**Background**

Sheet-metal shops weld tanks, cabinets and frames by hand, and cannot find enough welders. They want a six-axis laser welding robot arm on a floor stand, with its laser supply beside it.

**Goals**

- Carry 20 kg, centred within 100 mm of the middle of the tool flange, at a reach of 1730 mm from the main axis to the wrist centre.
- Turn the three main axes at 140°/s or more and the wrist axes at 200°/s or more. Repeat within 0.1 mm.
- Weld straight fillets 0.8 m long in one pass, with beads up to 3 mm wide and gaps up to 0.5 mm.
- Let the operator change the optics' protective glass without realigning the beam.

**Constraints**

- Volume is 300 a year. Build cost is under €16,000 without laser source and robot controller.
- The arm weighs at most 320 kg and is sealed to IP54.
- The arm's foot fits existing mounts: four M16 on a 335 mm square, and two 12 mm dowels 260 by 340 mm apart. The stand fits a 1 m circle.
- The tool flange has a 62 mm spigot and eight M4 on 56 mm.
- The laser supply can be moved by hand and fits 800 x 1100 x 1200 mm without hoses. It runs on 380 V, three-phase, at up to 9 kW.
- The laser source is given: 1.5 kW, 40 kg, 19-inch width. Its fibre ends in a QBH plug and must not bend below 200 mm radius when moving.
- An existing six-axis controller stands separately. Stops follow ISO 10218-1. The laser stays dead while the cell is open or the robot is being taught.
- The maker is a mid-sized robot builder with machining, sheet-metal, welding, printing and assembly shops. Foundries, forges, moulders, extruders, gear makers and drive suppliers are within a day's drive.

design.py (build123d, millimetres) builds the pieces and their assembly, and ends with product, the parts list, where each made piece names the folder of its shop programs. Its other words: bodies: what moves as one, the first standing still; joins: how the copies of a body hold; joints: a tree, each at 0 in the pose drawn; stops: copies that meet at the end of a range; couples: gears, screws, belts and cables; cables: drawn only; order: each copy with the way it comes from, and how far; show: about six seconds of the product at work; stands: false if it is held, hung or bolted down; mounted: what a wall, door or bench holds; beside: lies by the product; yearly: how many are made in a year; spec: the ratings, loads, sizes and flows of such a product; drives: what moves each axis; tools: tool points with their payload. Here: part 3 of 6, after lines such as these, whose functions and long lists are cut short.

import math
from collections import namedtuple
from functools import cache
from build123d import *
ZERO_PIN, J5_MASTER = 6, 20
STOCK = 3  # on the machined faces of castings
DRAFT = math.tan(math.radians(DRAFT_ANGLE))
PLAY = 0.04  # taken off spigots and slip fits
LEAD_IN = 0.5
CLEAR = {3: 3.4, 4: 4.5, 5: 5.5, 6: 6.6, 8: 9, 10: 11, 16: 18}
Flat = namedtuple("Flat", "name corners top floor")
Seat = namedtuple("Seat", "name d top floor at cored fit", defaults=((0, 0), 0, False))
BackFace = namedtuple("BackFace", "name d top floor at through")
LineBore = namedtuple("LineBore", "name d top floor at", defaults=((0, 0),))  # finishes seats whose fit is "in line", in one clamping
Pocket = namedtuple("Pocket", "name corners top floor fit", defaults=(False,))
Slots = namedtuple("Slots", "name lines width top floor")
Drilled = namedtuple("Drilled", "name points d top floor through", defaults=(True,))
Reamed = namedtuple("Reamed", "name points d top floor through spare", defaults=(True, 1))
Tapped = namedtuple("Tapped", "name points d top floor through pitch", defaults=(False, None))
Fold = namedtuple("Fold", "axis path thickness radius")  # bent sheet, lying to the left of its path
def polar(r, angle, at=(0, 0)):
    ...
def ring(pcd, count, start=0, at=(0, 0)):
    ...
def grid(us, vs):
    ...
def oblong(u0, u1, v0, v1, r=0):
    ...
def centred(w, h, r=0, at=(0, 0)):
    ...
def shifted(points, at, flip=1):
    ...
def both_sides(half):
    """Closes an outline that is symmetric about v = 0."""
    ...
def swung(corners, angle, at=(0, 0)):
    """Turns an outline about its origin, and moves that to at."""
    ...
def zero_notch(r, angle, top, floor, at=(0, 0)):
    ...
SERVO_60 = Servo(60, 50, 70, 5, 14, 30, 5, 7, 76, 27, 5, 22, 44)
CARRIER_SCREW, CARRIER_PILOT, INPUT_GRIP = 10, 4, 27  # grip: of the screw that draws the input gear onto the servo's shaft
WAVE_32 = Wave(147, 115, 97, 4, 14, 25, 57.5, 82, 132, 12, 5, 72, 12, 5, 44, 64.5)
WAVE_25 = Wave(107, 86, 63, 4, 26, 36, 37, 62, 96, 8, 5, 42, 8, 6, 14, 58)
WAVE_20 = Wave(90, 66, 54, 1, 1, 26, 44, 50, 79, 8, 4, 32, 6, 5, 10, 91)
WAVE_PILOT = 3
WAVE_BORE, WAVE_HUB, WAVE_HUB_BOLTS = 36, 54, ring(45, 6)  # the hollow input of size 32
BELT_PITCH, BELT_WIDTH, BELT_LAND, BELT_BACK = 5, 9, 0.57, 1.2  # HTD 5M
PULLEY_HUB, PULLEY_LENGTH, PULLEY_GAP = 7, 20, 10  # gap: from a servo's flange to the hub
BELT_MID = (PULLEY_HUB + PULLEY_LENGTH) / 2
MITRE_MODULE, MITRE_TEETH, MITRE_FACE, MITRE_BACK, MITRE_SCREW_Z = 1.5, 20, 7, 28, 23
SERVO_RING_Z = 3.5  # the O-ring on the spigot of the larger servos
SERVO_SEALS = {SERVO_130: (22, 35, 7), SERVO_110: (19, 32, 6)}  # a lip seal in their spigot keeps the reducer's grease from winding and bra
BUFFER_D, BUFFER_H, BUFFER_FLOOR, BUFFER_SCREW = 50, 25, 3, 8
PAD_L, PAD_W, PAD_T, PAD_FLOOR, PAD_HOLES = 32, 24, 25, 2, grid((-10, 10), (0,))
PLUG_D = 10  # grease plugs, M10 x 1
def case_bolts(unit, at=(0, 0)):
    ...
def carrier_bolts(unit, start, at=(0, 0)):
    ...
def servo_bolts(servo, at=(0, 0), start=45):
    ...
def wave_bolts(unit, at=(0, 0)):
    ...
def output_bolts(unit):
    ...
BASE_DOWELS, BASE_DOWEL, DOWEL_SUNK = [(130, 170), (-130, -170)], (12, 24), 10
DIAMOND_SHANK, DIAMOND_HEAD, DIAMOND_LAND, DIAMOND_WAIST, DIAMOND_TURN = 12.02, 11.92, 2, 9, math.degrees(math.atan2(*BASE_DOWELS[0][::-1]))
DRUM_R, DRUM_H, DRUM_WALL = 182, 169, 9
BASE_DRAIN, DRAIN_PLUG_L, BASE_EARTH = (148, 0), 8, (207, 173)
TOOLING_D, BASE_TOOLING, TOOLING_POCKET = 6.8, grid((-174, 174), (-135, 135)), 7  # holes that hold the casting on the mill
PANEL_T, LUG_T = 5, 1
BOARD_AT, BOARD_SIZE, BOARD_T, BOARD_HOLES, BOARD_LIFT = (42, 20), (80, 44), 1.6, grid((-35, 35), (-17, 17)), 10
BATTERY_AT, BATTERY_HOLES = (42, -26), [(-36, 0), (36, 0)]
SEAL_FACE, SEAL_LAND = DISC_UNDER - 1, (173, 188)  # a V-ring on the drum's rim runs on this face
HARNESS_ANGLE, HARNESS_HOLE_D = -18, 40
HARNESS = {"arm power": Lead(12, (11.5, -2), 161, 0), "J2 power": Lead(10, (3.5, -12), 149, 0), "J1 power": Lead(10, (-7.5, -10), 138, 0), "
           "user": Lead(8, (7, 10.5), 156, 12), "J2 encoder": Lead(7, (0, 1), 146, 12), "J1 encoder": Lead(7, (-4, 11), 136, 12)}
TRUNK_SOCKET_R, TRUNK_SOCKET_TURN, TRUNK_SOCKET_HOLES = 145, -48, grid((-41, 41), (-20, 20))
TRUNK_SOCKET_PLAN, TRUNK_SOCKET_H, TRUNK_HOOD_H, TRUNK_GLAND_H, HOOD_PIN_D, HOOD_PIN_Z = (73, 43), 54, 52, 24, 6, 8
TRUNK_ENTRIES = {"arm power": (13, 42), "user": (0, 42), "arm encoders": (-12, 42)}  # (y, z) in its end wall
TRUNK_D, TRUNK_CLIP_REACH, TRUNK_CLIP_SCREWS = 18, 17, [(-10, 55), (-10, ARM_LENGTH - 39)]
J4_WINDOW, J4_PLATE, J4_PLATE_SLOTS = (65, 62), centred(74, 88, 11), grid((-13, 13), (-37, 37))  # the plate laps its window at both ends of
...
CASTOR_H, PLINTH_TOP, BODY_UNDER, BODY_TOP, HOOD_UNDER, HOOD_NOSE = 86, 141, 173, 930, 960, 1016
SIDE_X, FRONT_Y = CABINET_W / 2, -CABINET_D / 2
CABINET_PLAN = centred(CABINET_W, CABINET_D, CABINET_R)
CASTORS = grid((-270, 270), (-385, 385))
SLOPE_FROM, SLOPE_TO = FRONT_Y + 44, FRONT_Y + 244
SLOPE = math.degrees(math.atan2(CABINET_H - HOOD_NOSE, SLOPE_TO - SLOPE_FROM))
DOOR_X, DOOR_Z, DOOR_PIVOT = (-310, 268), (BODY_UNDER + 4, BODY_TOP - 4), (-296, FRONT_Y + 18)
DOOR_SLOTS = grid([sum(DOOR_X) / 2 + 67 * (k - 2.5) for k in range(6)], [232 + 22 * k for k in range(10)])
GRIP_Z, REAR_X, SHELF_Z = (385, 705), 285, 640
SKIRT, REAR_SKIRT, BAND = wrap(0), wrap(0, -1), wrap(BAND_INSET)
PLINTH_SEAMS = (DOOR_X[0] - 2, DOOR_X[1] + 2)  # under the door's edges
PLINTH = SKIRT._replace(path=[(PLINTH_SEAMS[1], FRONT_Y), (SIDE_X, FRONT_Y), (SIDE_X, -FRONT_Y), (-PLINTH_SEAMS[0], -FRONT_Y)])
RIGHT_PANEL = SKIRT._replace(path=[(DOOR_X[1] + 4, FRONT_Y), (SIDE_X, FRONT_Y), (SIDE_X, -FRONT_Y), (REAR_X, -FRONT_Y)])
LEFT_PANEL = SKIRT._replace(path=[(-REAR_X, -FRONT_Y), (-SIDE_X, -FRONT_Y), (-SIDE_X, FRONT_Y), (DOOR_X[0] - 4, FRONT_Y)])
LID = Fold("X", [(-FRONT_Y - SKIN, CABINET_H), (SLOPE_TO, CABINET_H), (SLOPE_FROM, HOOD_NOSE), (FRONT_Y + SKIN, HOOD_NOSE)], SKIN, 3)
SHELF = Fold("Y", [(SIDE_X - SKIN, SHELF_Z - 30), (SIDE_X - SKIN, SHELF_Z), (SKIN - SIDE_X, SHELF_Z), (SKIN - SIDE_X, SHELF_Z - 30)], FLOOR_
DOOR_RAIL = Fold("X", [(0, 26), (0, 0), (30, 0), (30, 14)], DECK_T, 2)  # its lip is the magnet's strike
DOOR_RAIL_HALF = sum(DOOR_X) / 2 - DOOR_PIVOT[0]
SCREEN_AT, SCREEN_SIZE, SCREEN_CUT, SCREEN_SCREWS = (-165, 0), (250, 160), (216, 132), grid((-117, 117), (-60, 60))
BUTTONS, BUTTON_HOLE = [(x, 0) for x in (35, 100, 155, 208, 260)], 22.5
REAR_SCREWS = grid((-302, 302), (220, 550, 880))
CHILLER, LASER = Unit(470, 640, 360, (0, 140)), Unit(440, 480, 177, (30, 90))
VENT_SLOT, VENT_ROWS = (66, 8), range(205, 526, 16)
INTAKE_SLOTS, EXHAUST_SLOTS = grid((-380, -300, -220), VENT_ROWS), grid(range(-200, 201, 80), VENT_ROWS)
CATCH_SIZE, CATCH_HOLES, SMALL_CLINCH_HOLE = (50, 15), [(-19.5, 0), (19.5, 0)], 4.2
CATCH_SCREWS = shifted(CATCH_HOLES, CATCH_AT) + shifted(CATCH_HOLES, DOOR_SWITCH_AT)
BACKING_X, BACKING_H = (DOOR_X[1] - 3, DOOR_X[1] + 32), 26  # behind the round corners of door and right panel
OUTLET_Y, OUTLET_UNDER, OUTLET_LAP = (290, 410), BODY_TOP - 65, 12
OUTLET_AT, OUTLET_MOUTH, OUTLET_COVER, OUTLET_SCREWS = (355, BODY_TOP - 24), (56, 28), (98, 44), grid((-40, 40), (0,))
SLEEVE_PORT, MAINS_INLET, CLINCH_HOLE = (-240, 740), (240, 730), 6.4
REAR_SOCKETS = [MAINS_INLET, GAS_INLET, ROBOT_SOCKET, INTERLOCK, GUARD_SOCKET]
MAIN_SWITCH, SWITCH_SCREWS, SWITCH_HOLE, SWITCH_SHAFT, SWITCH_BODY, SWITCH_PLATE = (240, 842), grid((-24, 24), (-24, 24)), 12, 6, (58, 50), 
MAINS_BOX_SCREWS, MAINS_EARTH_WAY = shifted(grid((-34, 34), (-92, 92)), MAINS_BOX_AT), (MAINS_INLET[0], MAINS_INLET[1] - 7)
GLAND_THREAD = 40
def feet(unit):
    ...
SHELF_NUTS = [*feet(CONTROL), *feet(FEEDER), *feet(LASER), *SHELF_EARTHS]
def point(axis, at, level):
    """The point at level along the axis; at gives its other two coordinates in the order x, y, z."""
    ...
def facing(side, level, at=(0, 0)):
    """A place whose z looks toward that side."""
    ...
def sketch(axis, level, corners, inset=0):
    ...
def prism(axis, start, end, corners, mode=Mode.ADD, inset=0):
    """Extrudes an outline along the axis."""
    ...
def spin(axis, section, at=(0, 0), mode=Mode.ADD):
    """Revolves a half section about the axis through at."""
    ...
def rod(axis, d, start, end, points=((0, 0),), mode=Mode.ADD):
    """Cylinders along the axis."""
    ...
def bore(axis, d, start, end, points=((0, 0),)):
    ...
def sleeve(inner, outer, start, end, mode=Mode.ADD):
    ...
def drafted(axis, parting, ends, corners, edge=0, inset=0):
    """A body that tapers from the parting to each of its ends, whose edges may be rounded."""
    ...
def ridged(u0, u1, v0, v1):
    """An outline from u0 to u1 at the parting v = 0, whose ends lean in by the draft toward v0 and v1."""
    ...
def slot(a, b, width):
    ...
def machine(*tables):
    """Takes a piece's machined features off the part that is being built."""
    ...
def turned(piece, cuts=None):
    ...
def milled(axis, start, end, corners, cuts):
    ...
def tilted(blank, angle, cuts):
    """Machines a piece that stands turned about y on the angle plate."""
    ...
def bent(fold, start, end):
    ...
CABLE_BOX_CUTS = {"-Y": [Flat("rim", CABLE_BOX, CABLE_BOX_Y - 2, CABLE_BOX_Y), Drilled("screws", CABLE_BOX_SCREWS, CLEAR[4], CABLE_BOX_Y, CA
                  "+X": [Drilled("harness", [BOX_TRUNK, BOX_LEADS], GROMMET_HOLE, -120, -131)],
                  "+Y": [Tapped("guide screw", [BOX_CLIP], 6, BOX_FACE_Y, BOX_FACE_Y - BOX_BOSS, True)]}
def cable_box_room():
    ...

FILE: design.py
@cache
def cable_box_casting():
    with BuildPart() as box:
        add(drafted("Y", CABLE_BOX_Y - 2, (CABLE_BOX_Y + CABLE_BOX_FLANGE,), CABLE_BOX))
        add(drafted("Y", CABLE_BOX_Y, (CABLE_BOX_Y + CABLE_BOX_H,), CABLE_BOX, 17, CABLE_BOX_RIM))
        add(cable_box_room(), mode=Mode.SUBTRACT)
    return box.part


def make_cable_box():
    with BuildPart() as box:
        add(cable_box_casting())
        machine(CABLE_BOX_CUTS)
    return box.part


def make_plug_plate():
    with BuildPart() as plate:
        prism("Z", 0, DECK_T, PLUG_PLATE)
        for size in CONNECTORS.values():
            for place in size.places:
                prism("Z", 0, DECK_T, centred(size.w + 0.3, size.h + 0.3, 1, place), Mode.SUBTRACT)
        bore("Z", CLEAR[5], 0, DECK_T, PLUG_PLATE_SCREWS)
    return plate.part


def make_port_plate():
    with BuildPart() as plate:
        with BuildSketch():
            Circle(PORT_R)
            Circle(GROMMET_HOLE / 2, mode=Mode.SUBTRACT)
            with Locations(*PORT_SCREWS):
                Circle(CLEAR[4] / 2, mode=Mode.SUBTRACT)
        extrude(amount=PORT_T)
    return plate.part


SERVO_PLATE_CUTS = {"+Z": [Tapped("servo screws", servo_bolts(SERVO_60), SERVO_60.screw, PLATE_T, 0, True)]}


def servo_plate(corners, slots):
    """The plate slides in its slots to tension the belt"""
    with BuildPart() as plate:
        prism("Z", 0, PLATE_T, corners)
        with BuildSketch():
            Circle(SERVO_60.spigot / 2 + 0.25)
            with Locations(*slots):
                SlotOverall(CLEAR[4] + 5, CLEAR[4])
        extrude(amount=PLATE_T, mode=Mode.SUBTRACT)
        machine(SERVO_PLATE_CUTS)
    return plate.part


def make_j4_servo_plate():
    return servo_plate(J4_PLATE, J4_PLATE_SLOTS)


def make_wrist_servo_plate():
    return servo_plate(WRIST_PLATE, WRIST_PLATE_SLOTS)


def make_j4_drive_shaft():
    return turned(J4_SHAFT, J4_SHAFT_CUTS)


def tube(d, wall, length):
    with BuildPart() as part:
        sleeve(d - 2 * wall, d, 0, length)
    return part.part


def on_guard_lead(length):
    """(radius, z) that far along the guard tube's taper."""
    return GUARD_D / 2 - length * math.tan(math.radians(GUARD_LEAD_ANGLE)), GUARD_LENGTH - GUARD_LEAD + length


def make_guard_tube():
    with BuildPart() as guard:
        spin("Z", [*grid((GUARD_D / 2 - GUARD_WALL,), (GUARD_LENGTH, 0)), (GUARD_D / 2, 0), on_guard_lead(0), on_guard_lead(GUARD_LEAD)])
    return guard.part


def make_guard_bush():
    return turned(GUARD_BUSH)


# ================================================================ forearm
def on_cover_rim(inset):
    """The places of the cover's screws, that far inside its edge."""
    edge, line = (sketch("Y", 0, FOREARM_SIDE, d).outer_wire() for d in (0, inset))
    nearest = [line.closest_points(edge.closest_points(point("Y", p, 0))[0])[0] for p in COVER_SCREWS_NEAR]
    return [(round(p.X, 1), round(p.Z, 1)) for p in nearest]


COVER_SCREWS = on_cover_rim(5)


def forearm_side_cuts(s, plate_screws):
    return [Flat("cover face", FOREARM_SIDE, s * (FOREARM_HALF + STOCK), s * FOREARM_HALF),
            Seat("flange room", WAVE_25.od + 2, s * FOREARM_HALF, s * J5_SEAT, cored=76),
            Seat("pivot bore", WAVE_25.body, s * J5_SEAT, s * (FORK_HALF - 1), cored=76, fit="in line"),
            Pocket("servo plate seat", PLATE_ROOM, s * FOREARM_HALF, s * PLATE_Y),
            Pocket("hand hole", HAND_HOLES[s], s * FOREARM_HALF, s * (LEAD_ROOM_HALF - 1)),
            Tapped("flange screws", wave_bolts(WAVE_25), 5, s * J5_SEAT, s * FORK_HALF, True),
            Tapped("servo plate screws", plate_screws, 4, s * PLATE_Y, s * (PLATE_Y - 9)),
            Tapped("cover screws", COVER_SCREWS, 4, s * FOREARM_HALF, s * (FOREARM_HALF - 10))]


FOREARM_JIG = {side: [Drilled("tooling holes", FOREARM_TOOLING, TOOLING_D, s * CHEEK_FLOOR, s * FORK_HALF)] for side, s in (("+Y", 1), ("-Y", -1))}
FOREARM_CUTS = {"+Y": forearm_side_cuts(1, J5_PLATE_SCREWS) + [LineBore("both pivot bores", WAVE_25.body, J5_SEAT, -J5_SEAT - 1)],
                "-Y": forearm_side_cuts(-1, J6_PLATE_SCREWS) + [Reamed("J5 zero hole", [J5_ZERO], ZERO_PIN, J5_TAB_Y, -FORK_HALF)],
                "+X": [Seat("root face", 2 * ROOT_R + 4, ROOT_FACE + 2 * STOCK, ROOT_FACE),
                       Seat("J4 pilot", WAVE_32.output, ROOT_FACE, ROOT_SEAT, fit=True),
                       Seat("cable bore", ROOT_BORE, ROOT_SEAT, ROOT_INSIDE - STOCK - 1),
                       Seat("bush seat", BUSH_SEAT, ROOT_SEAT, ROOT_INSIDE + CLAMP_T, cored=ROOT_BORE),
                       zero_notch(J4_ZERO_R - 2, J4_ZERO_ANGLE, ROOT_FACE, ROOT_FACE - 8),
                       BackFace("seat of the J4 screws", 2 * TUNNEL_R - 1.5, ROOT_INSIDE - 8, ROOT_INSIDE, (0, 0), ROOT_BORE),
                       Drilled("J4 screws", output_bolts(WAVE_32), CLEAR[5], ROOT_SEAT, ROOT_INSIDE)]}

@cache
def forearm_outside():
    wide = FOREARM_HALF + STOCK
    with BuildPart() as forearm:
        rod("X", 2 * ROOT_R, 340, ROOT_FACE + 10)
        add(drafted("Y", 0, (-wide, wide), BELLY), mode=Mode.INTERSECT)
        prism("Z", -100, 100, ridged(300, ROOT_FACE + 5, -wide, wide), Mode.INTERSECT)
        add(drafted("Y", 0, (-wide, wide), FOREARM_SIDE, inset=-DRAFT * FOREARM_HALF))
        for s in (1, -1):
            add(drafted("Y", s * (wide + 1), (s * CHEEK_FLOOR,), CHEEK_POCKET, 5), mode=Mode.SUBTRACT)
            for at in COVER_SCREWS[-3:]:  # bosses along the lower edge
                spin("Y", [(0, s * (FORK_HALF - 14)), (8.8, s * (FORK_HALF - 14)), (7.6, s * wide), (0, s * wide)], at)
        add(drafted("Y", 4 - FORK_HALF, (J5_TAB_Y,), slot([0.8 * v for v in J5_ZERO], J5_ZERO, 15)))
    return forearm.part


@cache
def forearm_room():
    """One core: the fork, the tunnel to the J4 screws, the room of the wrist's servos and their leads, and the pivot bore."""
    with BuildPart() as room:
        prism("Z", -120, 160, both_sides([(-110, -FORK_HALF, 0), (FORK_END, -FORK_HALF, FORK_HALF - 4)]))
        prism("Y", -LEAD_ROOM_HALF, LEAD_ROOM_HALF, LEAD_ROOM)
        bore("X", 2 * (TUNNEL_R + TUNNEL_WALL), LEAD_ROOM[0][0] - 1, PLUG_SPAN[1])  # the wall that parts the drives from the tunnel's open mouth
        rod("X", 2 * TUNNEL_R, FORK_END - 60, ROOT_INSIDE - 2)
        prism("Y", -FOREARM_HALF - STOCK, FOREARM_HALF + STOCK, SERVO_WINDOW)
        rod("Y", 78, -FOREARM_HALF - STOCK, FOREARM_HALF + STOCK)
    return room.part


def make_forearm():
    with BuildPart() as forearm:
        add(forearm_outside())
        add(forearm_room(), mode=Mode.SUBTRACT)
        machine(FOREARM_JIG, FOREARM_CUTS)
    return forearm.part


COVER_RIM = -COVER_H * math.tan(math.radians(5))  # as cast


def cover_dome(s, wall):
    """The crowned body of a forearm cover on side s, less wall."""
    turns = [math.radians(-5 + 15 * k) for k in range(7)]
    heights = [(COVER_H - wall) * math.sin(t) / math.sin(turns[-1]) - (wall / 4 if t < 0 else 0) for t in turns]
    with BuildPart() as dome:
        loft([sketch("Y", s * h, FOREARM_SIDE, wall + (COVER_CROWN - wall) * (1 - math.cos(t)) + 0.16 * h) for t, h in zip(turns, heights)])
    return dome.part


@cache
def cover_room(s):
    with BuildPart() as room:
        add(cover_dome(s, COVER_WALL))
        with Locations(*[facing("+Y" if s > 0 else "-Y", s * 10, p) for p in (*COVER_SCREWS, COVER_JACK)]):
            Cone(9, 10.5, 30, mode=Mode.SUBTRACT)  # screw bosses
    return room.part


@cache
def cover_casting(s):
    with BuildPart() as cover:
        add(cover_dome(s, 0))
        add(cover_room(s), mode=Mode.SUBTRACT)
    return cover.part


def cover_cuts(s):
    inner, outer = ("-Y", "+Y")[::s]
    return {inner: [Flat("rim", FOREARM_SIDE, -s * STOCK, 0), Drilled("screws", COVER_SCREWS, CLEAR[4], 0, s * (COVER_SEAT + 0.5), False),
                    Tapped("jacking hole", [COVER_JACK], 4, 0, s * 2 * COVER_SEAT, True)],
            outer: [Slots("screw notches", list(zip(on_cover_rim(-6), COVER_SCREWS)), 8, s * COVER_H, s * COVER_SEAT)]}


@cache
def make_right_cover():
    with BuildPart() as cover:
        add(cover_casting(1))
        machine(cover_cuts(1))
    return cover.part


def make_left_cover():
    with BuildPart() as cover:
        add(make_right_cover())
        mirror(about=Plane.XZ, mode=Mode.REPLACE)
    return cover.part


def make_cover_gasket():
    with BuildPart() as gasket:
        prism("Z", 0, GASKET_T, FOREARM_SIDE)
        prism("Z", 0, GASKET_T, FOREARM_SIDE, Mode.SUBTRACT, 9.5)
        bore("Z", CLEAR[4], 0, GASKET_T, COVER_SCREWS)
    return gasket.part


# ================================================================ wrist
@cache
def wrist_outside():
    near, far, nose = -TRUNNION_Y - 1.5, J5_FACE + WAVE_PILOT + 1.5, J6_SEAT - 1.5
    with BuildPart() as wrist:
        spin("Y", [(0, near - 4.5), (39, near), (40, -40, 20), (49, -10, 60), (46, far), (0, far + 6)])
        spin("Z", [(0, nose - 6), (47.5, nose), (47.5, J6_SEAT + 4), (50, J6_SEAT + 5), (50, -62, 3), (47, -58, 4), (44, -30, 60), (30, 0), (0, 0)])
    return wrist.part


@cache
def wrist_room():
    with BuildPart() as room:
        spin("Y", [(0, -90), (23, -84), (23, WRIST_WALL - STOCK, 4), (0, WRIST_WALL - STOCK)])
        spin("Z", [(0, -116), (29, -110), (29, J6_SEAT + 15), (20, J6_SEAT + 16), (20, 0), (0, 0)])
    return room.part


def make_wrist_body():
    with BuildPart() as wrist:
        add(wrist_outside())
        add(wrist_room(), mode=Mode.SUBTRACT)
        machine(WRIST_CUTS)
    return wrist.part


def make_trunnion():
    return turned(TRUNNION, TRUNNION_CUTS)


def make_pivot_seat():
    return turned(PIVOT_SEAT, PIVOT_SEAT_CUTS)


def make_cross_shaft():
    return turned(CROSS_SHAFT, CROSS_SHAFT_CUTS)


def make_tool_flange():
    return turned(FLANGE, FLANGE_CUTS)


# ================================================================ extension and welding head
def make_tool_adapter():
    return turned(ADAPTER, ADAPTER_CUTS)


def make_extension_collar():
    return turned(COLLAR, COLLAR_CUTS)


def make_extension_tube():
    return tube(TUBE_D, TUBE_WALL, TUBE_LENGTH)


def make_tool_plate():
    return milled("Z", TOOL_PLATE_UNDER, TOOL_PLATE_TOP, TOOL_PLATE, TOOL_PLATE_CUTS)


def make_head_bracket():
    return tilted(milled("Y", -BRACKET_HALF, BRACKET_HALF, BRACKET, BRACKET_CUTS), INLET_TILT, BRACKET_INLET)


def make_sleeve_stay():
    with BuildPart() as stay:
        prism("Z", 0, STAY_T, STAY)
        bore("Z", CLEAR[5], 0, STAY_T, STAY_SCREWS)
        bore("Z", CLEAR[6], 0, STAY_T, [STAY_CLIP])
        bore("Z", CLEAR[4], 0, STAY_T, swung(PULL_DRIVE_HOLES, PULL_DRIVE_TILT, PULL_DRIVE_AT))
    return stay.part


def make_mirror_body():
    return tilted(milled("Y", *MIRROR_Y, MIRROR_BODY, MIRROR_CUTS), INLET_TILT, MIRROR_INLET)


def make_mirror_cover():
    with BuildPart() as cover:
        prism("Z", 0, MIRROR_COVER_T, MIRROR_COVER)
        bore("Z", CLEAR[3], 0, MIRROR_COVER_T, MIRROR_COVER_SCREWS)
    return cover.part


def make_collimator_block():
    return milled("Z", 0, COLLIMATOR_H, HEAD_SQUARE, COLLIMATOR_CUTS)


def make_lens_block():
    return milled("Z", 0, LENS_BLOCK_H, HEAD_SQUARE, LENS_BLOCK_CUTS)


def make_window_drawer():
    return milled("Z", 0, DRAWER_FACE[1], DRAWER, DRAWER_CUTS | DRAWER_JIG)


def make_nozzle_holder():
    return milled("Z", 0, HOLDER_H, HEAD_SQUARE, HOLDER_CUTS)


def stub_outside(piece):
    """(radius, z) from the tip to the end of the threaded stub."""
    r = piece.thread / 2
    return piece.body[::-1] + [(r, 0), (r, piece.length - 0.7), (r - 0.7, piece.length)]


def stubbed(piece, cuts=None):
    outside = stub_outside(piece)
    with BuildPart() as part:
        spin("Z", outside + [(piece.bore / 2, piece.length), (piece.bore / 2, outside[0][1])])
        sleeve(piece.thread - 2 * RELIEF_DEPTH, piece.thread + 1, 0, RELIEF_W, Mode.SUBTRACT)
        machine(cuts or {})
    return part.part


def make_nozzle_tube():
    width, depth = FOCUS_RING
    with BuildPart() as part:
        spin("Z", NOZZLE_TUBE + [(NOZZLE_TUBE_BORE / 2, NOZZLE_TUBE_SHANK), (NOZZLE_TUBE_BORE / 2, -NOZZLE_TUBE_L)])
        for z in FOCUS_RINGS:
            sleeve(NOZZLE_TUBE_D - 2 * depth, NOZZLE_TUBE_D + 1, z - width / 2, z + width / 2, Mode.SUBTRACT)
        bore("Z", NOZZLE.thread, -NOZZLE_TUBE_L, STUB_SOCKET - NOZZLE_TUBE_L)
    return part.part


def make_nozzle():
    return stubbed(NOZZLE)


def make_teach_pointer():
    return stubbed(POINTER)


def make_pointer_post():
    return stubbed(POINTER_POST, POST_CUTS)


def wire_place(distance):
    return Pos(point("Y", along_wire(distance), 0)) * Rot(0, WIRE_ANGLE, 0)


def make_wire_clamp():
    with BuildPart() as clamp:
        prism("Y", -WIRE_CLAMP_HALF, WIRE_CLAMP_HALF, WIRE_CLAMP)
        machine(WIRE_CLAMP_CUTS)
        with Locations(wire_place(WIRE_REACH)):
            Cylinder(WIRE_HOLDER_D / 2, 24, mode=Mode.SUBTRACT)
    return clamp.part


def make_wire_holder():
    return turned(WIRE_HOLDER, WIRE_HOLDER_CUTS)


def make_wire_tip():
    return tube(WIRE_TIP_D, WIRE_TIP_WALL, WIRE_TIP_L)


# ================================================================ laser cabinet
CONSOLE = Pos(0, (SLOPE_FROM + SLOPE_TO) / 2, (HOOD_NOSE + CABINET_H) / 2) * Rot(SLOPE, 0, 0)


def make_cabinet_floor():
    with BuildPart() as floor:
        prism("Z", 0, FLOOR_T, CABINET_PLAN, inset=SKIN)
        bore("Z", 13, 0, FLOOR_T, CASTORS)
    return floor.part


def make_plinth_skirt():
    with BuildPart() as skirt:
        bent(PLINTH, CASTOR_H, PLINTH_TOP)
    return skirt.part


def make_plinth_strip():
    with BuildPart() as strip:
        prism("Z", 0, SKIN, oblong(PLINTH_SEAMS[0] + 0.5, PLINTH_SEAMS[1] - 0.5, CASTOR_H, PLINTH_TOP))
    return strip.part


def make_cabinet_ledge():
    with BuildPart() as ledge:
        prism("Z", 0, DECK_T, CABINET_PLAN, inset=SKIN)
        prism("Z", 0, DECK_T, CABINET_PLAN, Mode.SUBTRACT, BAND_INSET)
    return ledge.part


def make_cabinet_band():
    with BuildPart() as band:
        bent(BAND, 0, BODY_UNDER - CASTOR_H - FLOOR_T)
    return band.part


def make_lower_deck():
    with BuildPart() as deck:
        prism("Z", 0, DECK_T, CABINET_PLAN, inset=SKIN)
        bore("Z", CLINCH_HOLE, 0, DECK_T, [DOOR_PIVOT, *feet(CHILLER)])
        bore("Z", SMALL_CLINCH_HOLE, 0, DECK_T, CATCH_SCREWS)
    return deck.part


def make_upper_deck():
    with BuildPart() as deck:
        prism("Z", 0, DECK_T, CABINET_PLAN, inset=SKIN)
        prism("Z", 0, DECK_T, CABINET_PLAN, Mode.SUBTRACT, 40)
        bore("Z", CLINCH_HOLE, 0, DECK_T, [DOOR_PIVOT])
    return deck.part


def make_right_panel():
    edge = RIGHT_PANEL.path[0][0]
    with BuildPart() as panel:
        bent(RIGHT_PANEL, BODY_UNDER, BODY_TOP)
        prism("Y", FRONT_Y, FRONT_Y + SKIN, [(edge, GRIP_Z[0]), (edge + 24, GRIP_Z[0] + 24, 8), (edge + 24, GRIP_Z[1] - 24, 8), (edge, GRIP_Z[1])], Mode.SUBTRACT)
        for z, s in ((BODY_UNDER, 1), (BODY_TOP, -1)):  # its corners beside the door are round
            prism("Y", FRONT_Y, FRONT_Y + SKIN, [(edge - 1, z - s), (edge + 24, z - s), (edge + 24, z), (edge, z, 20), (edge, z + 24 * s), (edge - 1, z + 24 * s)], Mode.SUBTRACT)
        prism("X", SIDE_X - SKIN, SIDE_X, oblong(*OUTLET_Y, OUTLET_UNDER, BODY_TOP + 20, 8), Mode.SUBTRACT)
        bore("Y", CLINCH_HOLE, -FRONT_Y - SKIN, -FRONT_Y, REAR_SCREWS)
    return panel.part


def make_outlet_plate():
    with BuildPart() as plate:
        prism("Z", 0, SKIN, oblong(OUTLET_Y[0] - OUTLET_LAP, OUTLET_Y[1] + OUTLET_LAP, OUTLET_UNDER - OUTLET_LAP, BODY_TOP - DECK_T, 2))
        prism("Z", 0, SKIN, centred(*OUTLET_MOUTH, 10, OUTLET_AT), Mode.SUBTRACT)
        bore("Z", SMALL_CLINCH_HOLE, 0, SKIN, shifted(OUTLET_SCREWS, OUTLET_AT))
    return plate.part


def make_outlet_cover():
    with BuildPart() as cover:
        prism("Z", 0, SKIN, centred(*OUTLET_COVER, 5))
        bore("Z", CLEAR[3], 0, SKIN, OUTLET_SCREWS)
    return cover.part


def make_corner_backing():
    with BuildPart() as backing:
        prism("Z", 0, SKIN, oblong(*BACKING_X, 0, BACKING_H))
    return backing.part


def make_left_panel():
    with BuildPart() as panel:
        bent(LEFT_PANEL, BODY_UNDER, BODY_TOP)
        with BuildSketch(Plane.YZ.offset(-SIDE_X)):
            with Locations(*INTAKE_SLOTS):
                SlotOverall(*VENT_SLOT)
        extrude(amount=SKIN, mode=Mode.SUBTRACT)
        bore("Y", CLINCH_HOLE, -FRONT_Y - SKIN, -FRONT_Y, REAR_SCREWS)
    return panel.part


# The finger recess beside the door is a closed trough: its lip comes within 3 of the door's back, and both ends are capped
GRIP_X, GRIP_Y, GRIP_ENDS = (DOOR_X[1] - 18, DOOR_X[1] + 30), (FRONT_Y + 5, FRONT_Y + 22), (GRIP_Z[0] - 10, GRIP_Z[1] + 10)
GRIP = Fold("Z", [*grid(GRIP_X[:1], GRIP_Y), (GRIP_X[1], GRIP_Y[1]), (GRIP_X[1], FRONT_Y + SKIN), (GRIP_X[1] + 20, FRONT_Y + SKIN)], SKIN, SKIN)


def make_grip_strip():
    with BuildPart() as grip:
        bent(GRIP, *GRIP_ENDS)
    return grip.part


@cache
def make_grip_cap():
    with BuildPart() as cap:
        prism("Z", 0, SKIN, oblong(GRIP_X[0] - SKIN, GRIP_X[1] + SKIN, GRIP_Y[0], GRIP_Y[1] + SKIN, 1))
    return cap.part


def make_rear_panel():
    with BuildPart() as panel:
        prism("Z", 0, SKIN, oblong(-315, 315, BODY_UNDER, BODY_TOP, 6))
        with BuildSketch():
            with Locations(*EXHAUST_SLOTS):
                SlotOverall(*VENT_SLOT)
            with Locations(*REAR_SCREWS):
                Circle(CLEAR[5] / 2)
            with Locations(SLEEVE_PORT):
                Circle(GLAND_THREAD / 2 + 0.25)
            with Locations(*REAR_SOCKETS):
                Circle(BUTTON_HOLE / 2)
            with Locations(MAIN_SWITCH):
                Circle(SWITCH_HOLE / 2)
            with Locations(*shifted(SWITCH_SCREWS, MAIN_SWITCH), *MAINS_BOX_SCREWS):
                Circle(CLEAR[4] / 2)
        extrude(amount=SKIN, mode=Mode.SUBTRACT)
    return panel.part


def make_door():
    with BuildPart() as door:
        prism("Z", 0, DECK_T, oblong(*DOOR_X, *DOOR_Z, 20))
        with BuildSketch():
            with Locations(*DOOR_SLOTS):
                SlotOverall(57, 7)
        extrude(amount=DECK_T, mode=Mode.SUBTRACT)
    return door.part


def make_door_rail():
    with BuildPart() as rail:
        bent(DOOR_RAIL, -DOOR_RAIL_HALF - 9, DOOR_RAIL_HALF + 9)
        bore("Z", 6.3, 0, DECK_T, grid((-DOOR_RAIL_HALF, DOOR_RAIL_HALF), (DOOR_PIVOT[1] - FRONT_Y - DECK_T,)))
    return rail.part


def make_shelf():
    with BuildPart() as shelf:
        bent(SHELF, -390, 430)
        bore("Z", CLINCH_HOLE, SHELF_Z - FLOOR_T, SHELF_Z, SHELF_NUTS)
    return shelf.part


def hood_side(fold):
    with BuildPart() as side:
        bent(fold, HOOD_UNDER, CABINET_H)
        prism("X", -SIDE_X, SIDE_X, [(FRONT_Y, HOOD_NOSE), (SLOPE_FROM, HOOD_NOSE), (SLOPE_TO, CABINET_H), (FRONT_Y, CABINET_H)], Mode.SUBTRACT)
    return side.part


def make_front_hood_side():
    return hood_side(SKIRT)


def make_rear_hood_side():
    return hood_side(REAR_SKIRT)


def console_holes():
    with BuildSketch() as holes:
        with Locations(SCREEN_AT):
            RectangleRounded(*SCREEN_CUT, 2)
        with Locations(*shifted(SCREEN_SCREWS, SCREEN_AT)):
            Circle(CLEAR[4] / 2)
        with Locations(*BUTTONS):
            Circle(BUTTON_HOLE / 2)
    return holes.sketch


def make_hood_top():
    with BuildPart() as lid:
        bent(LID, -SIDE_X, SIDE_X)
        prism("Z", HOOD_UNDER, CABINET_H + 1, CABINET_PLAN, Mode.INTERSECT, SKIN)
        extrude(CONSOLE * console_holes(), 5, both=True, mode=Mode.SUBTRACT)
    return lid.part


def make_console_plate():
    with BuildPart() as plate:
        prism("Z", 0, SKIN, centred(630, 190, 14))
        extrude(console_holes(), SKIN, mode=Mode.SUBTRACT)
    return plate.part


# ================================================================ bought units, drawn simply
def servo_waist(s):
    return s.pcd / 2 / math.sqrt(2) - 0.75 * s.screw - 1.5


def screw_heads(d, level, points):
    """The heads of a bought unit's own screws, which stand out toward -z."""
    rod("Z", 1.75 * d, level - 0.8 * d, level, points)
    for p in points:
        prism("Z", level - 0.8 * d, level - 0.2 * d, shifted(hexagon(0.8 * d), p), Mode.SUBTRACT)


def servo_section(s):
    """A square with its corners relieved for the screws, and ribs down each face."""
    half, waist, deep = s.side / 2, servo_waist(s), s.side / 40
    grooves = [(-0.8, -0.55), (-0.35, 0.35), (0.55, 0.8)] if s.side > 100 else [(-0.5, 0.5)]
    face = [p for a, b in grooves for p in ((half, a * waist, 0), (half - deep, a * waist + 1, 0), (half - deep, b * waist - 1, 0), (half, b * waist, 0))]
    quarter = [(half, -waist, 1), *face, (half, waist, 1), (waist, waist, s.screw * 0.9)]
    return [(*polar(v, 90 * k + 90, polar(u, 90 * k)), r) for k in range(4) for u, v, r in quarter]


def servo_sockets(s):
    """The mouths of the power and the encoder socket, which look toward +x."""
    if s.side > 100:
        return (s.side / 2 + 16, 0, -s.frame - (s.brake - s.shield) / 2), (s.cap_d / 2 + 16, 0, -s.frame - s.brake - s.cap / 2)
    return tuple((s.side / 2 - 1, y, -s.frame - s.brake - s.cap / 2) for y in (-8, 8))


def servo_bearing_spans(s):
    return (-s.flange - 6, -2), (-s.frame, -s.frame + s.flange)


@cache
def make_servo_frame(s):
    with BuildPart() as frame:
        prism("Z", -s.flange, 0, centred(s.side, s.side, s.side / 8))
        prism("Z", -s.frame, -s.flange, servo_section(s))
        spin("Z", [(0, 0), ((s.spigot - PLAY) / 2, 0), ((s.spigot - PLAY) / 2, s.flange / 2 - LEAD_IN), (s.spigot / 2 - LEAD_IN, s.flange / 2), (0, s.flange / 2)])
        if s.side > 100:
            sleeve(s.spigot - 3.2, s.spigot, SERVO_RING_Z - 1.3, SERVO_RING_Z + 1.3, Mode.SUBTRACT)  # O-ring groove
            bore("Z", SERVO_SEALS[s][1], 0, s.flange)  # seal seat
        bore("Z", CLEAR[s.screw], -s.flange, 0, servo_bolts(s))
        bore("Z", 0.8 * s.side, s.flange - s.frame, -s.flange - 6)
        bore("Z", 2 * s.shaft + 6, -s.frame, -2)
        bore("Z", s.shaft + 1, -2, s.flange)
    return frame.part


@cache
def make_servo_stator(s):
    low, high, r = s.flange - s.frame + 2, -s.flange - 8, 0.4 * s.side
    with BuildPart() as stator:
        sleeve(s.side / 2, 2 * r, low + s.flange, high - s.flange)
        spin("Z", oblong(s.side / 4 + 1, r - 1, low, high, s.side / 20))  # winding heads
    return stator.part


@cache
def make_servo_bearings(s):
    with BuildPart() as bearings:
        for span in servo_bearing_spans(s):
            sleeve(s.shaft + 3 + PLAY, 2 * s.shaft + 6, *span)
    return bearings.part

@cache
def make_servo_brake(s):
    end = s.shield - s.frame - s.brake
    with BuildPart() as brake:
        prism("Z", end, -s.frame, servo_section(s))
        if s.side > 100:
            rod("X", 0.2 * s.side, s.side / 2 - 4, servo_sockets(s)[0][0], [servo_sockets(s)[0][1:]])
        bore("Z", 0.7 * s.side, -s.frame - 7, -s.frame)
        sleeve(0.45 * s.side, 0.65 * s.side, end + 3, -s.frame - 7, Mode.SUBTRACT)  # the coil's groove
        bore("Z", s.shaft + 1, end, -s.frame)
    return brake.part


@cache
def make_servo_shield(s):
    """The end plate, with the heads of the four tie screws."""
    end = -s.frame - s.brake
    with BuildPart() as shield:
        prism("Z", end, end + s.shield, servo_section(s))
        if s.side > 100:
            screw_heads(5, end, ring(2 * math.sqrt(2) * (servo_waist(s) - 5), 4, 45))
        bore("Z", s.shaft + 1, end, end + s.shield)
    return shield.part


@cache
def make_servo_encoder(s):
    top = -s.frame - s.brake
    with BuildPart() as encoder:
        if s.side > 100:
            ears = ring(s.cap_d + 7, 6, 30)
            spin("Z", [(0, top), (s.cap_d / 2 + 3, top), (s.cap_d / 2 + 3, top - 3), (s.cap_d / 2, top - 3), (s.cap_d / 2 - 1, top - s.cap, 3), (s.cap_d / 2 - 7, top - s.cap),
                       (s.cap_d / 2 - 8, top - s.cap + 1), (0, top - s.cap + 1)])
            rod("Z", 9, top - 3, top, ears)
            screw_heads(3, top - 3, ears)
        else:
            prism("Z", top - s.cap, top, centred(s.cap_d + 4, s.cap_d + 4, 9))
            screw_heads(2.5, top - s.cap, ring(s.cap_d + 4, 4, 45))
        for x, y, z in servo_sockets(s)[s.side > 100:]:
            rod("X", 0.6 * s.cap, 0, x, [(y, z)])
        bore("Z", s.cap_d - 8, top - s.cap + 6, top)
    return encoder.part


def shaft_key(d, width, start, end):
    """The parallel key of a bought shaft, toward +x."""
    prism("X", 0, d / 2 + 0.4 * width, slot((0, start + width / 2), (0, end - width / 2), width - PLAY / 2))


@cache
def make_servo_rotor(s):
    back, (front, rear) = -s.frame - s.brake, servo_bearing_spans(s)
    with BuildPart() as rotor:
        rod("Z", s.shaft - PLAY / 2, back - 8, s.reach)
        rod("Z", s.shaft + 3, rear[0], front[1] - 0.5)
        rod("Z", s.shaft + 8, rear[1] + 0.05, front[0] - 0.05)
        rod("Z", s.side / 2 - 1.5, rear[1] + s.flange + 2, front[0] - s.flange - 2)  # magnets
        rod("Z", 0.66 * s.side, -s.frame - 6, -s.frame - 1)  # brake disc
        rod("Z", s.cap_d - 14, back - 8, back - 6)  # code disc
        shaft_key(s.shaft, s.key, 0.36 * s.reach, s.reach - 1)
        if s.side > 100:
            bore("Z", 6, s.reach - 16, s.reach)
    return rotor.part


def main_bearing_spans(u):
    return (u.front + 8, u.flange + 2), (u.case - 10, u.case)


@cache
def make_cycloid_case(u):
    with BuildPart() as case:
        sleeve(u.output + 12, u.body - 2 * PLAY, u.front, u.case)
        chamfer(case.edges().filter_by(GeomType.CIRCLE), LEAD_IN)
        sleeve(u.output + 12, u.od, u.flange, u.seat)
        sleeve(u.output + 2, u.body - 1, u.flange + 2, u.case - 10)  # pin ring
        rod("Z", 5, u.flange + 3, u.case - 11, ring(u.output + 2, 40))
        sleeve(u.body - 3.2, u.body, u.seat + 4, u.seat + 6.6, Mode.SUBTRACT)  # O-ring groove
        bore("Z", CLEAR[u.screw], u.flange, u.seat, case_bolts(u))
    return case.part


def carrier_posts(u, play=0, mode=Mode.ADD):
    """Three posts under the screw groups, and three crankshafts between them."""
    rod("Z", 0.25 * u.output + play, u.flange, u.case - 5, ring(0.58 * u.output, 3), mode)
    rod("Z", 0.18 * u.output + play / 20, u.flange, u.length - 1, ring(0.54 * u.output, 3, 60), mode)


@cache
def make_cycloid_carrier(u):
    with BuildPart() as carrier:
        rod("Z", u.output - 2 * PLAY, 0, u.front + 7.95)
        chamfer(carrier.edges().filter_by(GeomType.CIRCLE).sort_by(Axis.Z)[0], LEAD_IN)
        for span in ((u.front, u.flange + 2), (u.case - 10, u.case + 1)):
            rod("Z", u.output - 12 - PLAY, *span)
        rod("Z", u.output - 6, u.case + 0.05, u.length - 3)
        carrier_posts(u)
        bore("Z", u.servo.shaft + 16, 0, u.length)
        bore("Z", CARRIER_SCREW, 0, u.flange - 1, carrier_bolts(u, 0))
    return carrier.part


@cache
def make_cycloid_discs(u):
    low, high = u.flange + 3, u.case - 11
    with BuildPart() as discs:
        for span in ((low, (low + high) / 2 - 0.5), ((low + high) / 2 + 0.5, high)):
            sleeve(u.servo.shaft + 20, u.output - 4, *span)
        bore("Z", 8, low, high, ring(u.output - 1, 39))
        carrier_posts(u, 4, Mode.SUBTRACT)
    return discs.part


@cache
def make_cycloid_bearings(u):
    with BuildPart() as bearings:
        for span in main_bearing_spans(u):
            sleeve(u.output - 12, u.output + 12, *span)
    return bearings.part


@cache
def make_lip_seal(d, outer, width):
    with BuildPart() as seal:
        spin("Z", [(d / 2 + 1, 0), (outer / 2, 0), (outer / 2, width), (outer / 2 - 1.5, width), (outer / 2 - 1.5, 1.5), (d / 2 + 2.2, 1.5), (d / 2 + 2.2, width - 1), (d / 2 + 0.8, width - 1), (d / 2 - 0.7, width - 2)])
    return seal.part


@cache
def make_input_gear(u):
    s, end = u.servo, u.motor - u.servo.reach
    with BuildPart() as gear:
        rod("Z", s.shaft + 14, 6, u.motor - 10)
        sleeve(s.shaft, s.shaft + 15, 18, end - 6, Mode.SUBTRACT)
        bore("Z", s.shaft, end, u.motor)
        bore("Z", CLEAR[6], 6, end)
        bore("Z", 11, 6, end - INPUT_GRIP)
        prism("Z", end, u.motor, oblong(0, s.shaft / 2 + 0.47 * s.key, -s.key / 2, s.key / 2), Mode.SUBTRACT)
    return gear.part


def wave_heights(u):
    """The crossed rollers' plane, the cup's bottom and the middle of the teeth."""
    return u.front + 7, u.front + 13, min(u.length - 10, u.front + 0.6 * u.cup)


@cache
def make_wave_housing(u):
    rollers, bottom, teeth = wave_heights(u)
    r, sunk = u.output / 2 + 0.03, u.flange == u.front
    with BuildPart() as housing:
        rod("Z", u.body - PLAY, u.front, u.length)
        chamfer(housing.edges().filter_by(GeomType.CIRCLE), LEAD_IN)
        rod("Z", u.od, u.flange, u.seat)
        if sunk:
            rod("Z", 30, u.length, u.end - 24)  # neck of the input's bearings
            bore("Z", 8, u.flange, u.flange + 4.5, wave_bolts(u))
        bore("Z", CLEAR[u.screw], u.flange, u.seat, wave_bolts(u))
        spin("Z", [(0, 0), (r, 0), (r, rollers - 4), (r + 4, rollers), (r, rollers + 4), (r, bottom + 1), (u.cup / 2 + 3, bottom + 1), (u.cup / 2 + 3, teeth - 5), (u.cup / 2 + 0.3, teeth - 5),
                   (u.cup / 2 + 0.3, teeth + 5), (u.shaft / 2 + 0.02, teeth + 5), (u.shaft / 2 + 0.02, u.end), (0, u.end)], mode=Mode.SUBTRACT)
    return housing.part


@cache
def make_wave_output(u):
    rollers, bottom, teeth = wave_heights(u)
    r, cup = (u.output - PLAY) / 2, u.cup / 2
    with BuildPart() as output:
        spin("Z", [(0, 0), (r - LEAD_IN, 0), (r, LEAD_IN), (r, rollers - 4), (r + 4, rollers), (r, rollers + 4), (r, bottom), (cup, bottom), (cup, teeth + 4.5), (cup - 1, teeth + 4.5), (cup - 1, bottom), (0, bottom)])
        bore("Z", u.out_screw, 0, 11, output_bolts(u))
        bore("Z", *((u.shaft + 0.9, 0, bottom) if u is WAVE_32 else (OUTPUT_RECESS, 0, 3)))
    return output.part


@cache
def make_wave_generator(u):
    _, bottom, teeth = wave_heights(u)
    with BuildPart() as generator:
        with BuildSketch(Plane.XY.offset(teeth - 4)):
            Ellipse(u.cup / 2 - 1.3, u.cup / 2 - 2.3)
        extrude(amount=8.9)
        if u is WAVE_32:
            rod("Z", u.shaft, 1, u.end)
            rod("Z", WAVE_HUB - PLAY, u.length + 0.1, u.end)
            bore("Z", WAVE_BORE, 0, u.end)
            bore("Z", 4, u.end - 6.5, u.end, WAVE_HUB_BOLTS)
        else:
            rod("Z", u.shaft - PLAY / 2, bottom + 0.1, u.end)
            shaft_key(u.shaft, 5 if u.shaft > 12 else 3, u.end - 16, u.end - 1)
        if u is WAVE_20:
            rod("Z", 16, u.end - 23.9, -J6_FACE - MITRE_BACK)
    return generator.part


def pitch_radius(teeth):
    return teeth * BELT_PITCH / (2 * math.pi)


def keyed_bore(d, key, start, end, screw, screw_z):
    """Bore, keyway toward +x and the set screw's hole toward +y."""
    bore("Z", d, start, end)
    prism("Z", start, end, oblong(0, d / 2 + key.hub, -key.width / 2, key.width / 2), Mode.SUBTRACT)
    bore("Y", screw, 0, 50, [(0, screw_z)])


@cache
def make_pulley(teeth, d, key):
    r = pitch_radius(teeth) - BELT_LAND
    with BuildPart() as pulley:
        with BuildSketch(Plane.XY.offset(PULLEY_HUB)):
            Circle(r)
            with PolarLocations(r + 0.5, teeth):
                SlotOverall(5.4, 3.3, mode=Mode.SUBTRACT)
        extrude(amount=PULLEY_LENGTH - PULLEY_HUB)
        rod("Z", d + 12, 0, PULLEY_HUB)
        for z in (PULLEY_HUB, PULLEY_LENGTH - 1):
            rod("Z", 2 * r + 5, z, z + 1)
        keyed_bore(d, key, 0, PULLEY_LENGTH, 4, PULLEY_HUB / 2)
    return pulley.part


def belt_path(first, second, centres):
    """Pitch radii, the slant of the runs, and the length of a run."""
    r1, r2 = pitch_radius(first), pitch_radius(second)
    slant = math.asin((r1 - r2) / centres)
    return r1, r2, slant, centres * math.cos(slant)


def belt_teeth(first, second, centres):
    r1, r2, slant, run = belt_path(first, second, centres)
    return round((2 * run + r1 * (math.pi + 2 * slant) + r2 * (math.pi - 2 * slant)) / BELT_PITCH)


def make_belt(first, second, centres):
    """Round a pulley at the origin and one at x = centres; a tooth stands where the upper run begins."""
    r1, r2, slant, run = belt_path(first, second, centres)
    top, wrap_2 = math.degrees(math.pi / 2 - slant), r2 * (math.pi - 2 * slant)

    def on_loop(s, h):
        if 0 <= s < run:
            return polar(s, top - 90, polar(r1 + h, top))
        if run <= s < run + wrap_2:
            return polar(r2 + h, top - math.degrees((s - run) / r2), (centres, 0))
        if run + wrap_2 <= s < 2 * run + wrap_2:
            return polar(s - run - wrap_2, -top - 90, polar(r2 + h, -top, (centres, 0)))
        return polar(r1 + h, top - math.degrees(s / r1) if s < 0 else -top - math.degrees((s - 2 * run - wrap_2) / r1))

    tooth = [(-1.4, -BELT_LAND), (-0.7, -BELT_LAND - 1.9), (0.7, -BELT_LAND - 1.9), (1.4, -BELT_LAND)]
    a, b = polar(r1 + BELT_BACK, top), polar(r2 + BELT_BACK, top, (centres, 0))
    with BuildLine() as back:
        Line(a, b)
        ThreePointArc(b, (centres + r2 + BELT_BACK, 0), (b[0], -b[1]))
        Line((b[0], -b[1]), (a[0], -a[1]))
        ThreePointArc((a[0], -a[1]), (-r1 - BELT_BACK, 0), a)
    teeth = Wire.make_polygon([on_loop(k * BELT_PITCH + s, h) for k in range(belt_teeth(first, second, centres)) for s, h in tooth])
    with BuildPart() as belt:
        extrude(Pos(0, 0, BELT_MID - BELT_WIDTH / 2) * Face(back.wire(), [teeth]), BELT_WIDTH, dir=(0, 0, 1), clean=False)
    return belt.part


@cache
def make_mitre_gear():
    """Straight bevel gear, 45 degrees, with the cone's apex at the origin."""
    m, r = MITRE_MODULE, MITRE_MODULE * MITRE_TEETH / 2
    toe, c = 1 - MITRE_FACE / (r * math.sqrt(2)), math.sqrt(0.5)
    flank = [(-1.4, 0.9), (-0.6, 0.87), (0, 0.73), (0.5, 0.55), (1, 0.3)]  # height over the pitch cone and half thickness, in modules
    heel = [Vector(r + c * h * m, w * m, r - c * h * m) for h, w in flank + [(h, -w) for h, w in flank[::-1]]]
    root = (r - 1.25 * c * m, r + 1.25 * c * m)
    with BuildPart() as tooth:
        loft([Face(Wire.make_polygon([p * k for p in heel])) for k in (toe + 0.005, 0.995)], ruled=True)
    with BuildPart() as gear:
        spin("Z", [(0, root[1] * toe + 1), (root[0] * toe - 1, root[1] * toe + 1), (root[0] * toe, root[1] * toe), root, (11, sum(root) - 11), (11, MITRE_BACK), (0, MITRE_BACK)])
        with PolarLocations(0, MITRE_TEETH):
            add(tooth.part)
        keyed_bore(10, GEAR_KEY, 0, MITRE_BACK, 4, MITRE_SCREW_Z)
    return gear.part


@cache
def make_ring(inner, outer, height):
    with BuildPart() as part:
        sleeve(inner, outer, 0, height)
    return part.part


def make_inner_ring(d, outer, width):
    return make_ring(d, d + 0.32 * (outer - d), width)


def make_outer_ring(d, outer, width):
    return make_ring(d + 0.32 * (outer - d) + 0.1, outer, width)


@cache
def make_o_ring(d):
    with BuildPart() as part:
        Torus(d / 2 + 1, 1)
    return part.part


@cache
def make_key(key):
    half = (key.length - key.width) / 2
    with BuildPart() as part:
        prism("X", 0, key.height, slot((0, -half), (0, half), key.width))
    return part.part


def hexagon(across):
    return ring(across / math.cos(math.radians(30)), 6)


@cache
def make_screw(d, length):
    head, key = {3: (5.5, 2.5), 4: (7, 3), 5: (8.5, 4), 6: (10, 5), 8: (13, 6), 10: (16, 8), 16: (24, 14)}[d]
    with BuildPart() as screw:
        spin("Z", [(0, -length), (0.4 * d, -length), (d / 2, 0.1 * d - length), (d / 2, 0), (head / 2, 0), (head / 2, 0.9 * d), (head / 2 - 0.1 * d, d), (0, d)])
        prism("Z", 0.45 * d, d, hexagon(key), Mode.SUBTRACT)
    return screw.part


@cache
def make_set_screw(d, length):
    with BuildPart() as screw:
        spin("Z", [(0, -length), (0.3 * d, -length), (d / 2, 0.2 * d - length), (d / 2, 0), (0, 0)])
        prism("Z", -2, 0, hexagon(d / 2), Mode.SUBTRACT)
    return screw.part


@cache
def make_dowel(d, length):
    with BuildPart() as dowel:
        rod("Z", d, 0, length)
        chamfer(dowel.edges().filter_by(GeomType.CIRCLE), d / 10)
    return dowel.part


def make_diamond_pin():
    d, length = BASE_DOWEL
    flank = both_sides([(d, -d / 2), (DIAMOND_LAND / 2, -d / 2), (DIAMOND_WAIST / 2, -DIAMOND_LAND / 2)])
    with BuildPart() as pin:
        add(make_dowel(DIAMOND_SHANK, length))
        sleeve(DIAMOND_HEAD, d + 1, DOWEL_SUNK, length, Mode.SUBTRACT)
        for turn in (0, 180):
            prism("Z", DOWEL_SUNK, length, swung(flank, turn), Mode.SUBTRACT)
    return pin.part


@cache
def make_grease_plug():
    with BuildPart() as plug:
        rod("Z", PLUG_D, -8, 0)
        rod("Z", 14, 0, 3)
        prism("Z", -2, 3, hexagon(5), Mode.SUBTRACT)
    return plug.part


@cache
def make_buffer():
    hole = CLEAR[BUFFER_SCREW] / 2
    with BuildPart() as buffer:
        spin("Z", [(hole, 0), (BUFFER_D / 2, 0), (BUFFER_D / 2, BUFFER_H, 3), (7, BUFFER_H), (7, BUFFER_FLOOR), (hole, BUFFER_FLOOR)])
    return buffer.part


def make_stop_pad():
    with BuildPart() as part:
        prism("Z", 0, PAD_T, centred(PAD_L, PAD_W, 2))
        bore("Z", CLEAR[4], 0, PAD_FLOOR, PAD_HOLES)
        bore("Z", 7.5, PAD_FLOOR, PAD_T, PAD_HOLES)
    return part.part


def make_v_ring():
    r = DRUM_R + 0.6 - DRAFT * DRUM_H
    with BuildPart() as seal:
        spin("Z", shifted([(0, -8.5), (6.5, -8.5), (6.5, -4.5), (2, -3), (7, -0.6), (6.5, 0.2), (0, -2.6)], (r, SEAL_FACE)))
    return seal.part


def make_drain_plug():
    with BuildPart() as plug:
        rod("Z", PLUG_D, -DRAIN_PLUG_L, 0)
        prism("Z", -4, 0, hexagon(5), Mode.SUBTRACT)
    return plug.part


@cache
def make_nut(d, across, height):
    with BuildPart() as nut:
        prism("Z", 0, height, hexagon(across))
        bore("Z", d, 0, height)
    return nut.part


@cache
def make_standoff():
    with BuildPart() as standoff:
        prism("Z", 0, BOARD_LIFT, hexagon(5.5))
        rod("Z", 3, -PANEL_T, 0)
        bore("Z", 3, 3, BOARD_LIFT)
    return standoff.part


def make_heavy_socket(size):
    width, length = size.cut
    flange = 2 * size.holes[-1][1] + 10
    half = flange / 2 - 10
    with BuildPart() as socket:
        prism("Z", 0, 4, centred(width + 8, flange, 4))
        prism("Z", 4, 29, centred(width + 8, 2 * half, 5))
        prism("Z", -14, 0, centred(width - 2, length - 2, 2))
        for s in (1, -1):  # locking levers
            prism("Y", s * (half - 1), s * (half + 1), [(-8, 14), (8, 14), (27, 32, 3), (27, 40, 3), (18, 40), (-8, 24)])
        rod("Y", 7, -half - 0.5, half + 0.5, [(23, 36)])
        prism("Z", 20, 29, centred(width, 2 * half - 8, 3), Mode.SUBTRACT)
        rod("Z", 2.5, 20, 27, grid((-10, -3.3, 3.3, 10), [k * (half - 12) / 4 for k in range(-4, 5)]))
        bore("Z", CLEAR[4], 0, 4, size.holes)
    return socket.part


@cache
def make_panel_part(head, height, depth=40):
    """A button, lamp or round socket for a 22 mm panel hole."""
    with BuildPart() as part:
        spin("Z", [(0, -depth), (10, -depth), (10, -14), (11, -14), (11, 0), (14.5, 0), (14.5, 5), (min(head / 2, 12) - 1, 5), (min(head / 2, 12) - 1, height / 2), (head / 2, height / 2), (head / 2, height, 3), (0, height)])
    return part.part


def make_gas_coupling():
    with BuildPart() as coupling:
        add(make_panel_part(16, 20, 22))
        bore("Z", 6, -22, 20)
    return coupling.part


def make_key_switch():
    with BuildPart() as switch:
        add(make_panel_part(22, 14))
        prism("X", -1, 1, oblong(-9, 9, 12, 34, 4))
    return switch.part


@cache
def make_push_in():
    with BuildPart() as fitting:
        rod("Z", 5, -4, 0)
        prism("Z", 0, 6, hexagon(10))
        rod("Z", 9.5, 6, 17)
        bore("Z", 2.5, -4, 17)
        bore("Z", 6, 8, 17)
    return fitting.part


def make_battery_pack():
    with BuildPart() as pack:
        prism("Z", 0, 3, centred(82, 34, 3))
        prism("X", -28, 28, oblong(-16, 16, 1, 20, 6))
        bore("Z", CLEAR[3], 0, 3, BATTERY_HOLES)
    return pack.part


def make_trunk_socket():
    (length, width), top = TRUNK_SOCKET_PLAN, TRUNK_SOCKET_H
    with BuildPart() as socket:
        prism("Z", 0, 4, centred(94, 50, 4))
        prism("Z", 4, top, centred(length, width, 5))
        for s in (1, -1):  # spring levers, which snap over the hood's pins
            prism("Y", s * (width / 2 - 1), s * (width / 2 + 1), oblong(-8, 8, top - 46, top - 38))
            prism("Y", s * (width / 2 + 0.1), s * (width / 2 + 1.1), oblong(-8, 8, top - 46, top + 2 * HOOD_PIN_Z, 4))
        bore("Y", HOOD_PIN_D + 0.1, -width, width, [(0, top + HOOD_PIN_Z)])
        prism("Z", top - 14, top, centred(length - 22, width - 8, 3), Mode.SUBTRACT)
        for name, entry in TRUNK_ENTRIES.items():
            bore("X", HARNESS[name].d, length / 2 - 9, length / 2, [entry])
        bore("Z", CLEAR[5], 0, 4, TRUNK_SOCKET_HOLES)
    return socket.part


def make_trunk_plug():
    (length, width), top = TRUNK_SOCKET_PLAN, TRUNK_HOOD_H + TRUNK_GLAND_H
    with BuildPart() as plug:
        add(drafted("Z", 0, (TRUNK_HOOD_H,), centred(length, width, 5), 3))
        prism("Z", -13, 0, centred(length - 22.2, width - 8.2, 3))
        rod("Y", HOOD_PIN_D, -width / 2 - 0.8, width / 2 + 0.8, [(0, HOOD_PIN_Z)])
        prism("Z", TRUNK_HOOD_H, TRUNK_HOOD_H + 6, hexagon(34))
        spin("Z", [(0, TRUNK_HOOD_H), (16, TRUNK_HOOD_H), (16, top, 5), (0, top)])
        bore("Z", TRUNK_D, TRUNK_HOOD_H, top)
    return plug.part


@cache
def make_lead_socket(w, h):
    """It snaps into its plate from behind."""
    with BuildPart() as socket:
        prism("Z", SOCKET_BACK, SOCKET_FRONT, centred(w, h, 1))
        prism("Z", -1.5, 0, centred(w + 3, h + 3, 1))
        for s in (1, -1):
            prism("X", -3, 3, shifted([(h / 2 - 0.5, DECK_T), (h / 2 + 0.7, DECK_T), (h / 2 - 0.5, DECK_T + 7)], (0, 0), s))
        prism("Z", 0, SOCKET_FRONT, centred(w - 2, h - 2), Mode.SUBTRACT)
        prism("Z", LATCH_Z - 3.5, LATCH_Z, centred(w, 5.4), Mode.SUBTRACT)  # windows for the plug's latches
        prism("Z", SOCKET_BACK, SOCKET_BACK + 4, centred(w - 3, h - 3), Mode.SUBTRACT)
    return socket.part


@cache
def make_lead_plug(w, h):
    root, hook = PLUG_BACK - 4, LATCH_Z - 0.05
    latch = [(0, root + 3), (1.3, root + 3), (1.3, hook - 3), (0.3, hook - 3), (-0.6, hook), (0.3, hook), (0.3, root), (0, root)]
    with BuildPart() as plug:
        prism("Z", 0.5, SOCKET_FRONT, centred(w - 2.1, h - 2.1))
        prism("Z", SOCKET_FRONT, PLUG_BACK, centred(w, h, 1))
        for s in (1, -1):  # latches
            prism("Y", -2.5, 2.5, [(s * (w / 2 + u), z) for u, z in latch])
        prism("Z", PLUG_BACK - 4, PLUG_BACK, centred(w - 3, h - 3), Mode.SUBTRACT)
    return plug.part


# Each lead has a hole of its own diameter in its grommet: (diameter, place)
PORT_WAYS = [(9, (0, -5)), (7, (6, 3)), (5, (-1, 8)), (5, (-7, 3))]
WRIST_WAYS = [(6, (3.5, -3.5)), (5, (3.5, 3.5)), (6, (-3.5, 3.5)), (5, (-3.5, -3.5))]


def lead_holes(ways):
    for d, place in ways:
        bore("Z", d, -20, 20, [place])


def make_grommet(sheet, ways, head=None):
    r = GROMMET_HOLE / 2
    with BuildPart() as grommet:
        spin("Z", [(0, -3), (r + 1.5, -3, 1), (r + 1.5, 0), (r + 0.3, 0), (r + 0.3, sheet), (r + 4, sheet), (r + 4, sheet + 4, 1.5), (0, sheet + 4)])
        if head:
            prism("Z", sheet, sheet + 12, head)
        lead_holes(ways)
    return grommet.part


def make_gland():
    with BuildPart() as gland:
        rod("Z", GLAND_THREAD, -12, 0)
        prism("Z", 0, 8, hexagon(50))
        spin("Z", [(0, 8), (24, 8), (24, 38, 7), (0, 38)])
        bore("Z", SLEEVE_D, -12, 38)
    return gland.part


def make_harness_grommet():
    r = HARNESS_HOLE_D / 2
    with BuildPart() as grommet:
        spin("Z", [(0, -20), (r - 1, -20), (r + 0.5, -17), (r + 0.5, 0), (r + 4, 0), (r + 4, 4, 1.5), (0, 4)])
        lead_holes(lead[:2] for lead in HARNESS.values())
    return grommet.part


def make_guard_liner():
    """A slippery lining, flared over the guard tube's rear mouth; the bead at its slit front end snaps out over the other."""
    r, t = GUARD_D / 2 - GUARD_WALL - 0.1, LINER_WALL
    with BuildPart() as liner:
        spin("Z", [(r, GUARD_LENGTH + 1), (r + 0.6, GUARD_LENGTH), (r, GUARD_LENGTH), (r, 0), (r + 4, 0), (r + 4, -4, 1), (r - t, -4, 3), (r - t, GUARD_LENGTH + 1)])
        for turn in (0, 90):
            prism("Z", GUARD_LENGTH - 15, GUARD_LENGTH + 1, swung(centred(GUARD_D, 1.5), turn), Mode.SUBTRACT)
    return liner.part


def make_lead_clamp():
    r = ROOT_BORE / 2
    with BuildPart() as clamp:
        spin("Z", [(0, -CLAMP_FLANGE), (r + 3, -CLAMP_FLANGE, 1), (r + 3, 0), (r + 0.4, 0), (r + 0.4, CLAMP_T - 1), (r - 0.5, CLAMP_T), (0, CLAMP_T)])
        prism("Z", -CLAMP_FLANGE, 0, swung(centred(WAVE_32.out_pcd + 6, 10, 1), 180 / WAVE_32.out_count))  # two ears between the screw heads keep it from turning
        bore("Z", GUARD_D + 1, CLAMP_T - 4, CLAMP_T)
        lead_holes(WRIST_WAYS)
    return clamp.part


def make_tunnel_plug():
    with BuildPart() as plug:
        spin("Z", [(0, 0), (TUNNEL_R + 1, 0, 1), (TUNNEL_R + 1, 9), (TUNNEL_R - 1, 12), (TUNNEL_R - 4, 12), (TUNNEL_R - 4, 3, 2), (0, 3)])
    return plug.part


@cache
def make_hole_plug():
    r = TOOLING_D / 2
    with BuildPart() as plug:
        spin("Z", [(0, FORK_HALF - CHEEK_FLOOR), (r - 0.3, FORK_HALF - CHEEK_FLOOR), (r + 0.2, -6), (r + 0.2, 0), (r + 2, 0), (r + 2, 2, 1), (0, 2)])
    return plug.part


SLEEVE_D, CLIP_D, CLIP_REACH, CONDUIT_D = 30, 36, 30, 6
GUIDE_REACH, GUIDE_H, GUIDE_FOOT, GUIDE_HALF = 36, 32, 6, 50
GUIDE_EYE, CLIP_EYE = (GUIDE_REACH, 0, GUIDE_H), (CLIP_REACH, 0, CLIP_D / 2 + 3)
FIBRE_BEND = 200  # the least radius of the moving fibre
STIFFENER_NECK, STIFFENER_L, STIFFENER_ROOT, STIFFENER_BEND, STIFFENER_ROLLS = 9, 90, 41, 240, (-175, 140)  # rolls: the way that the sleeve bows each
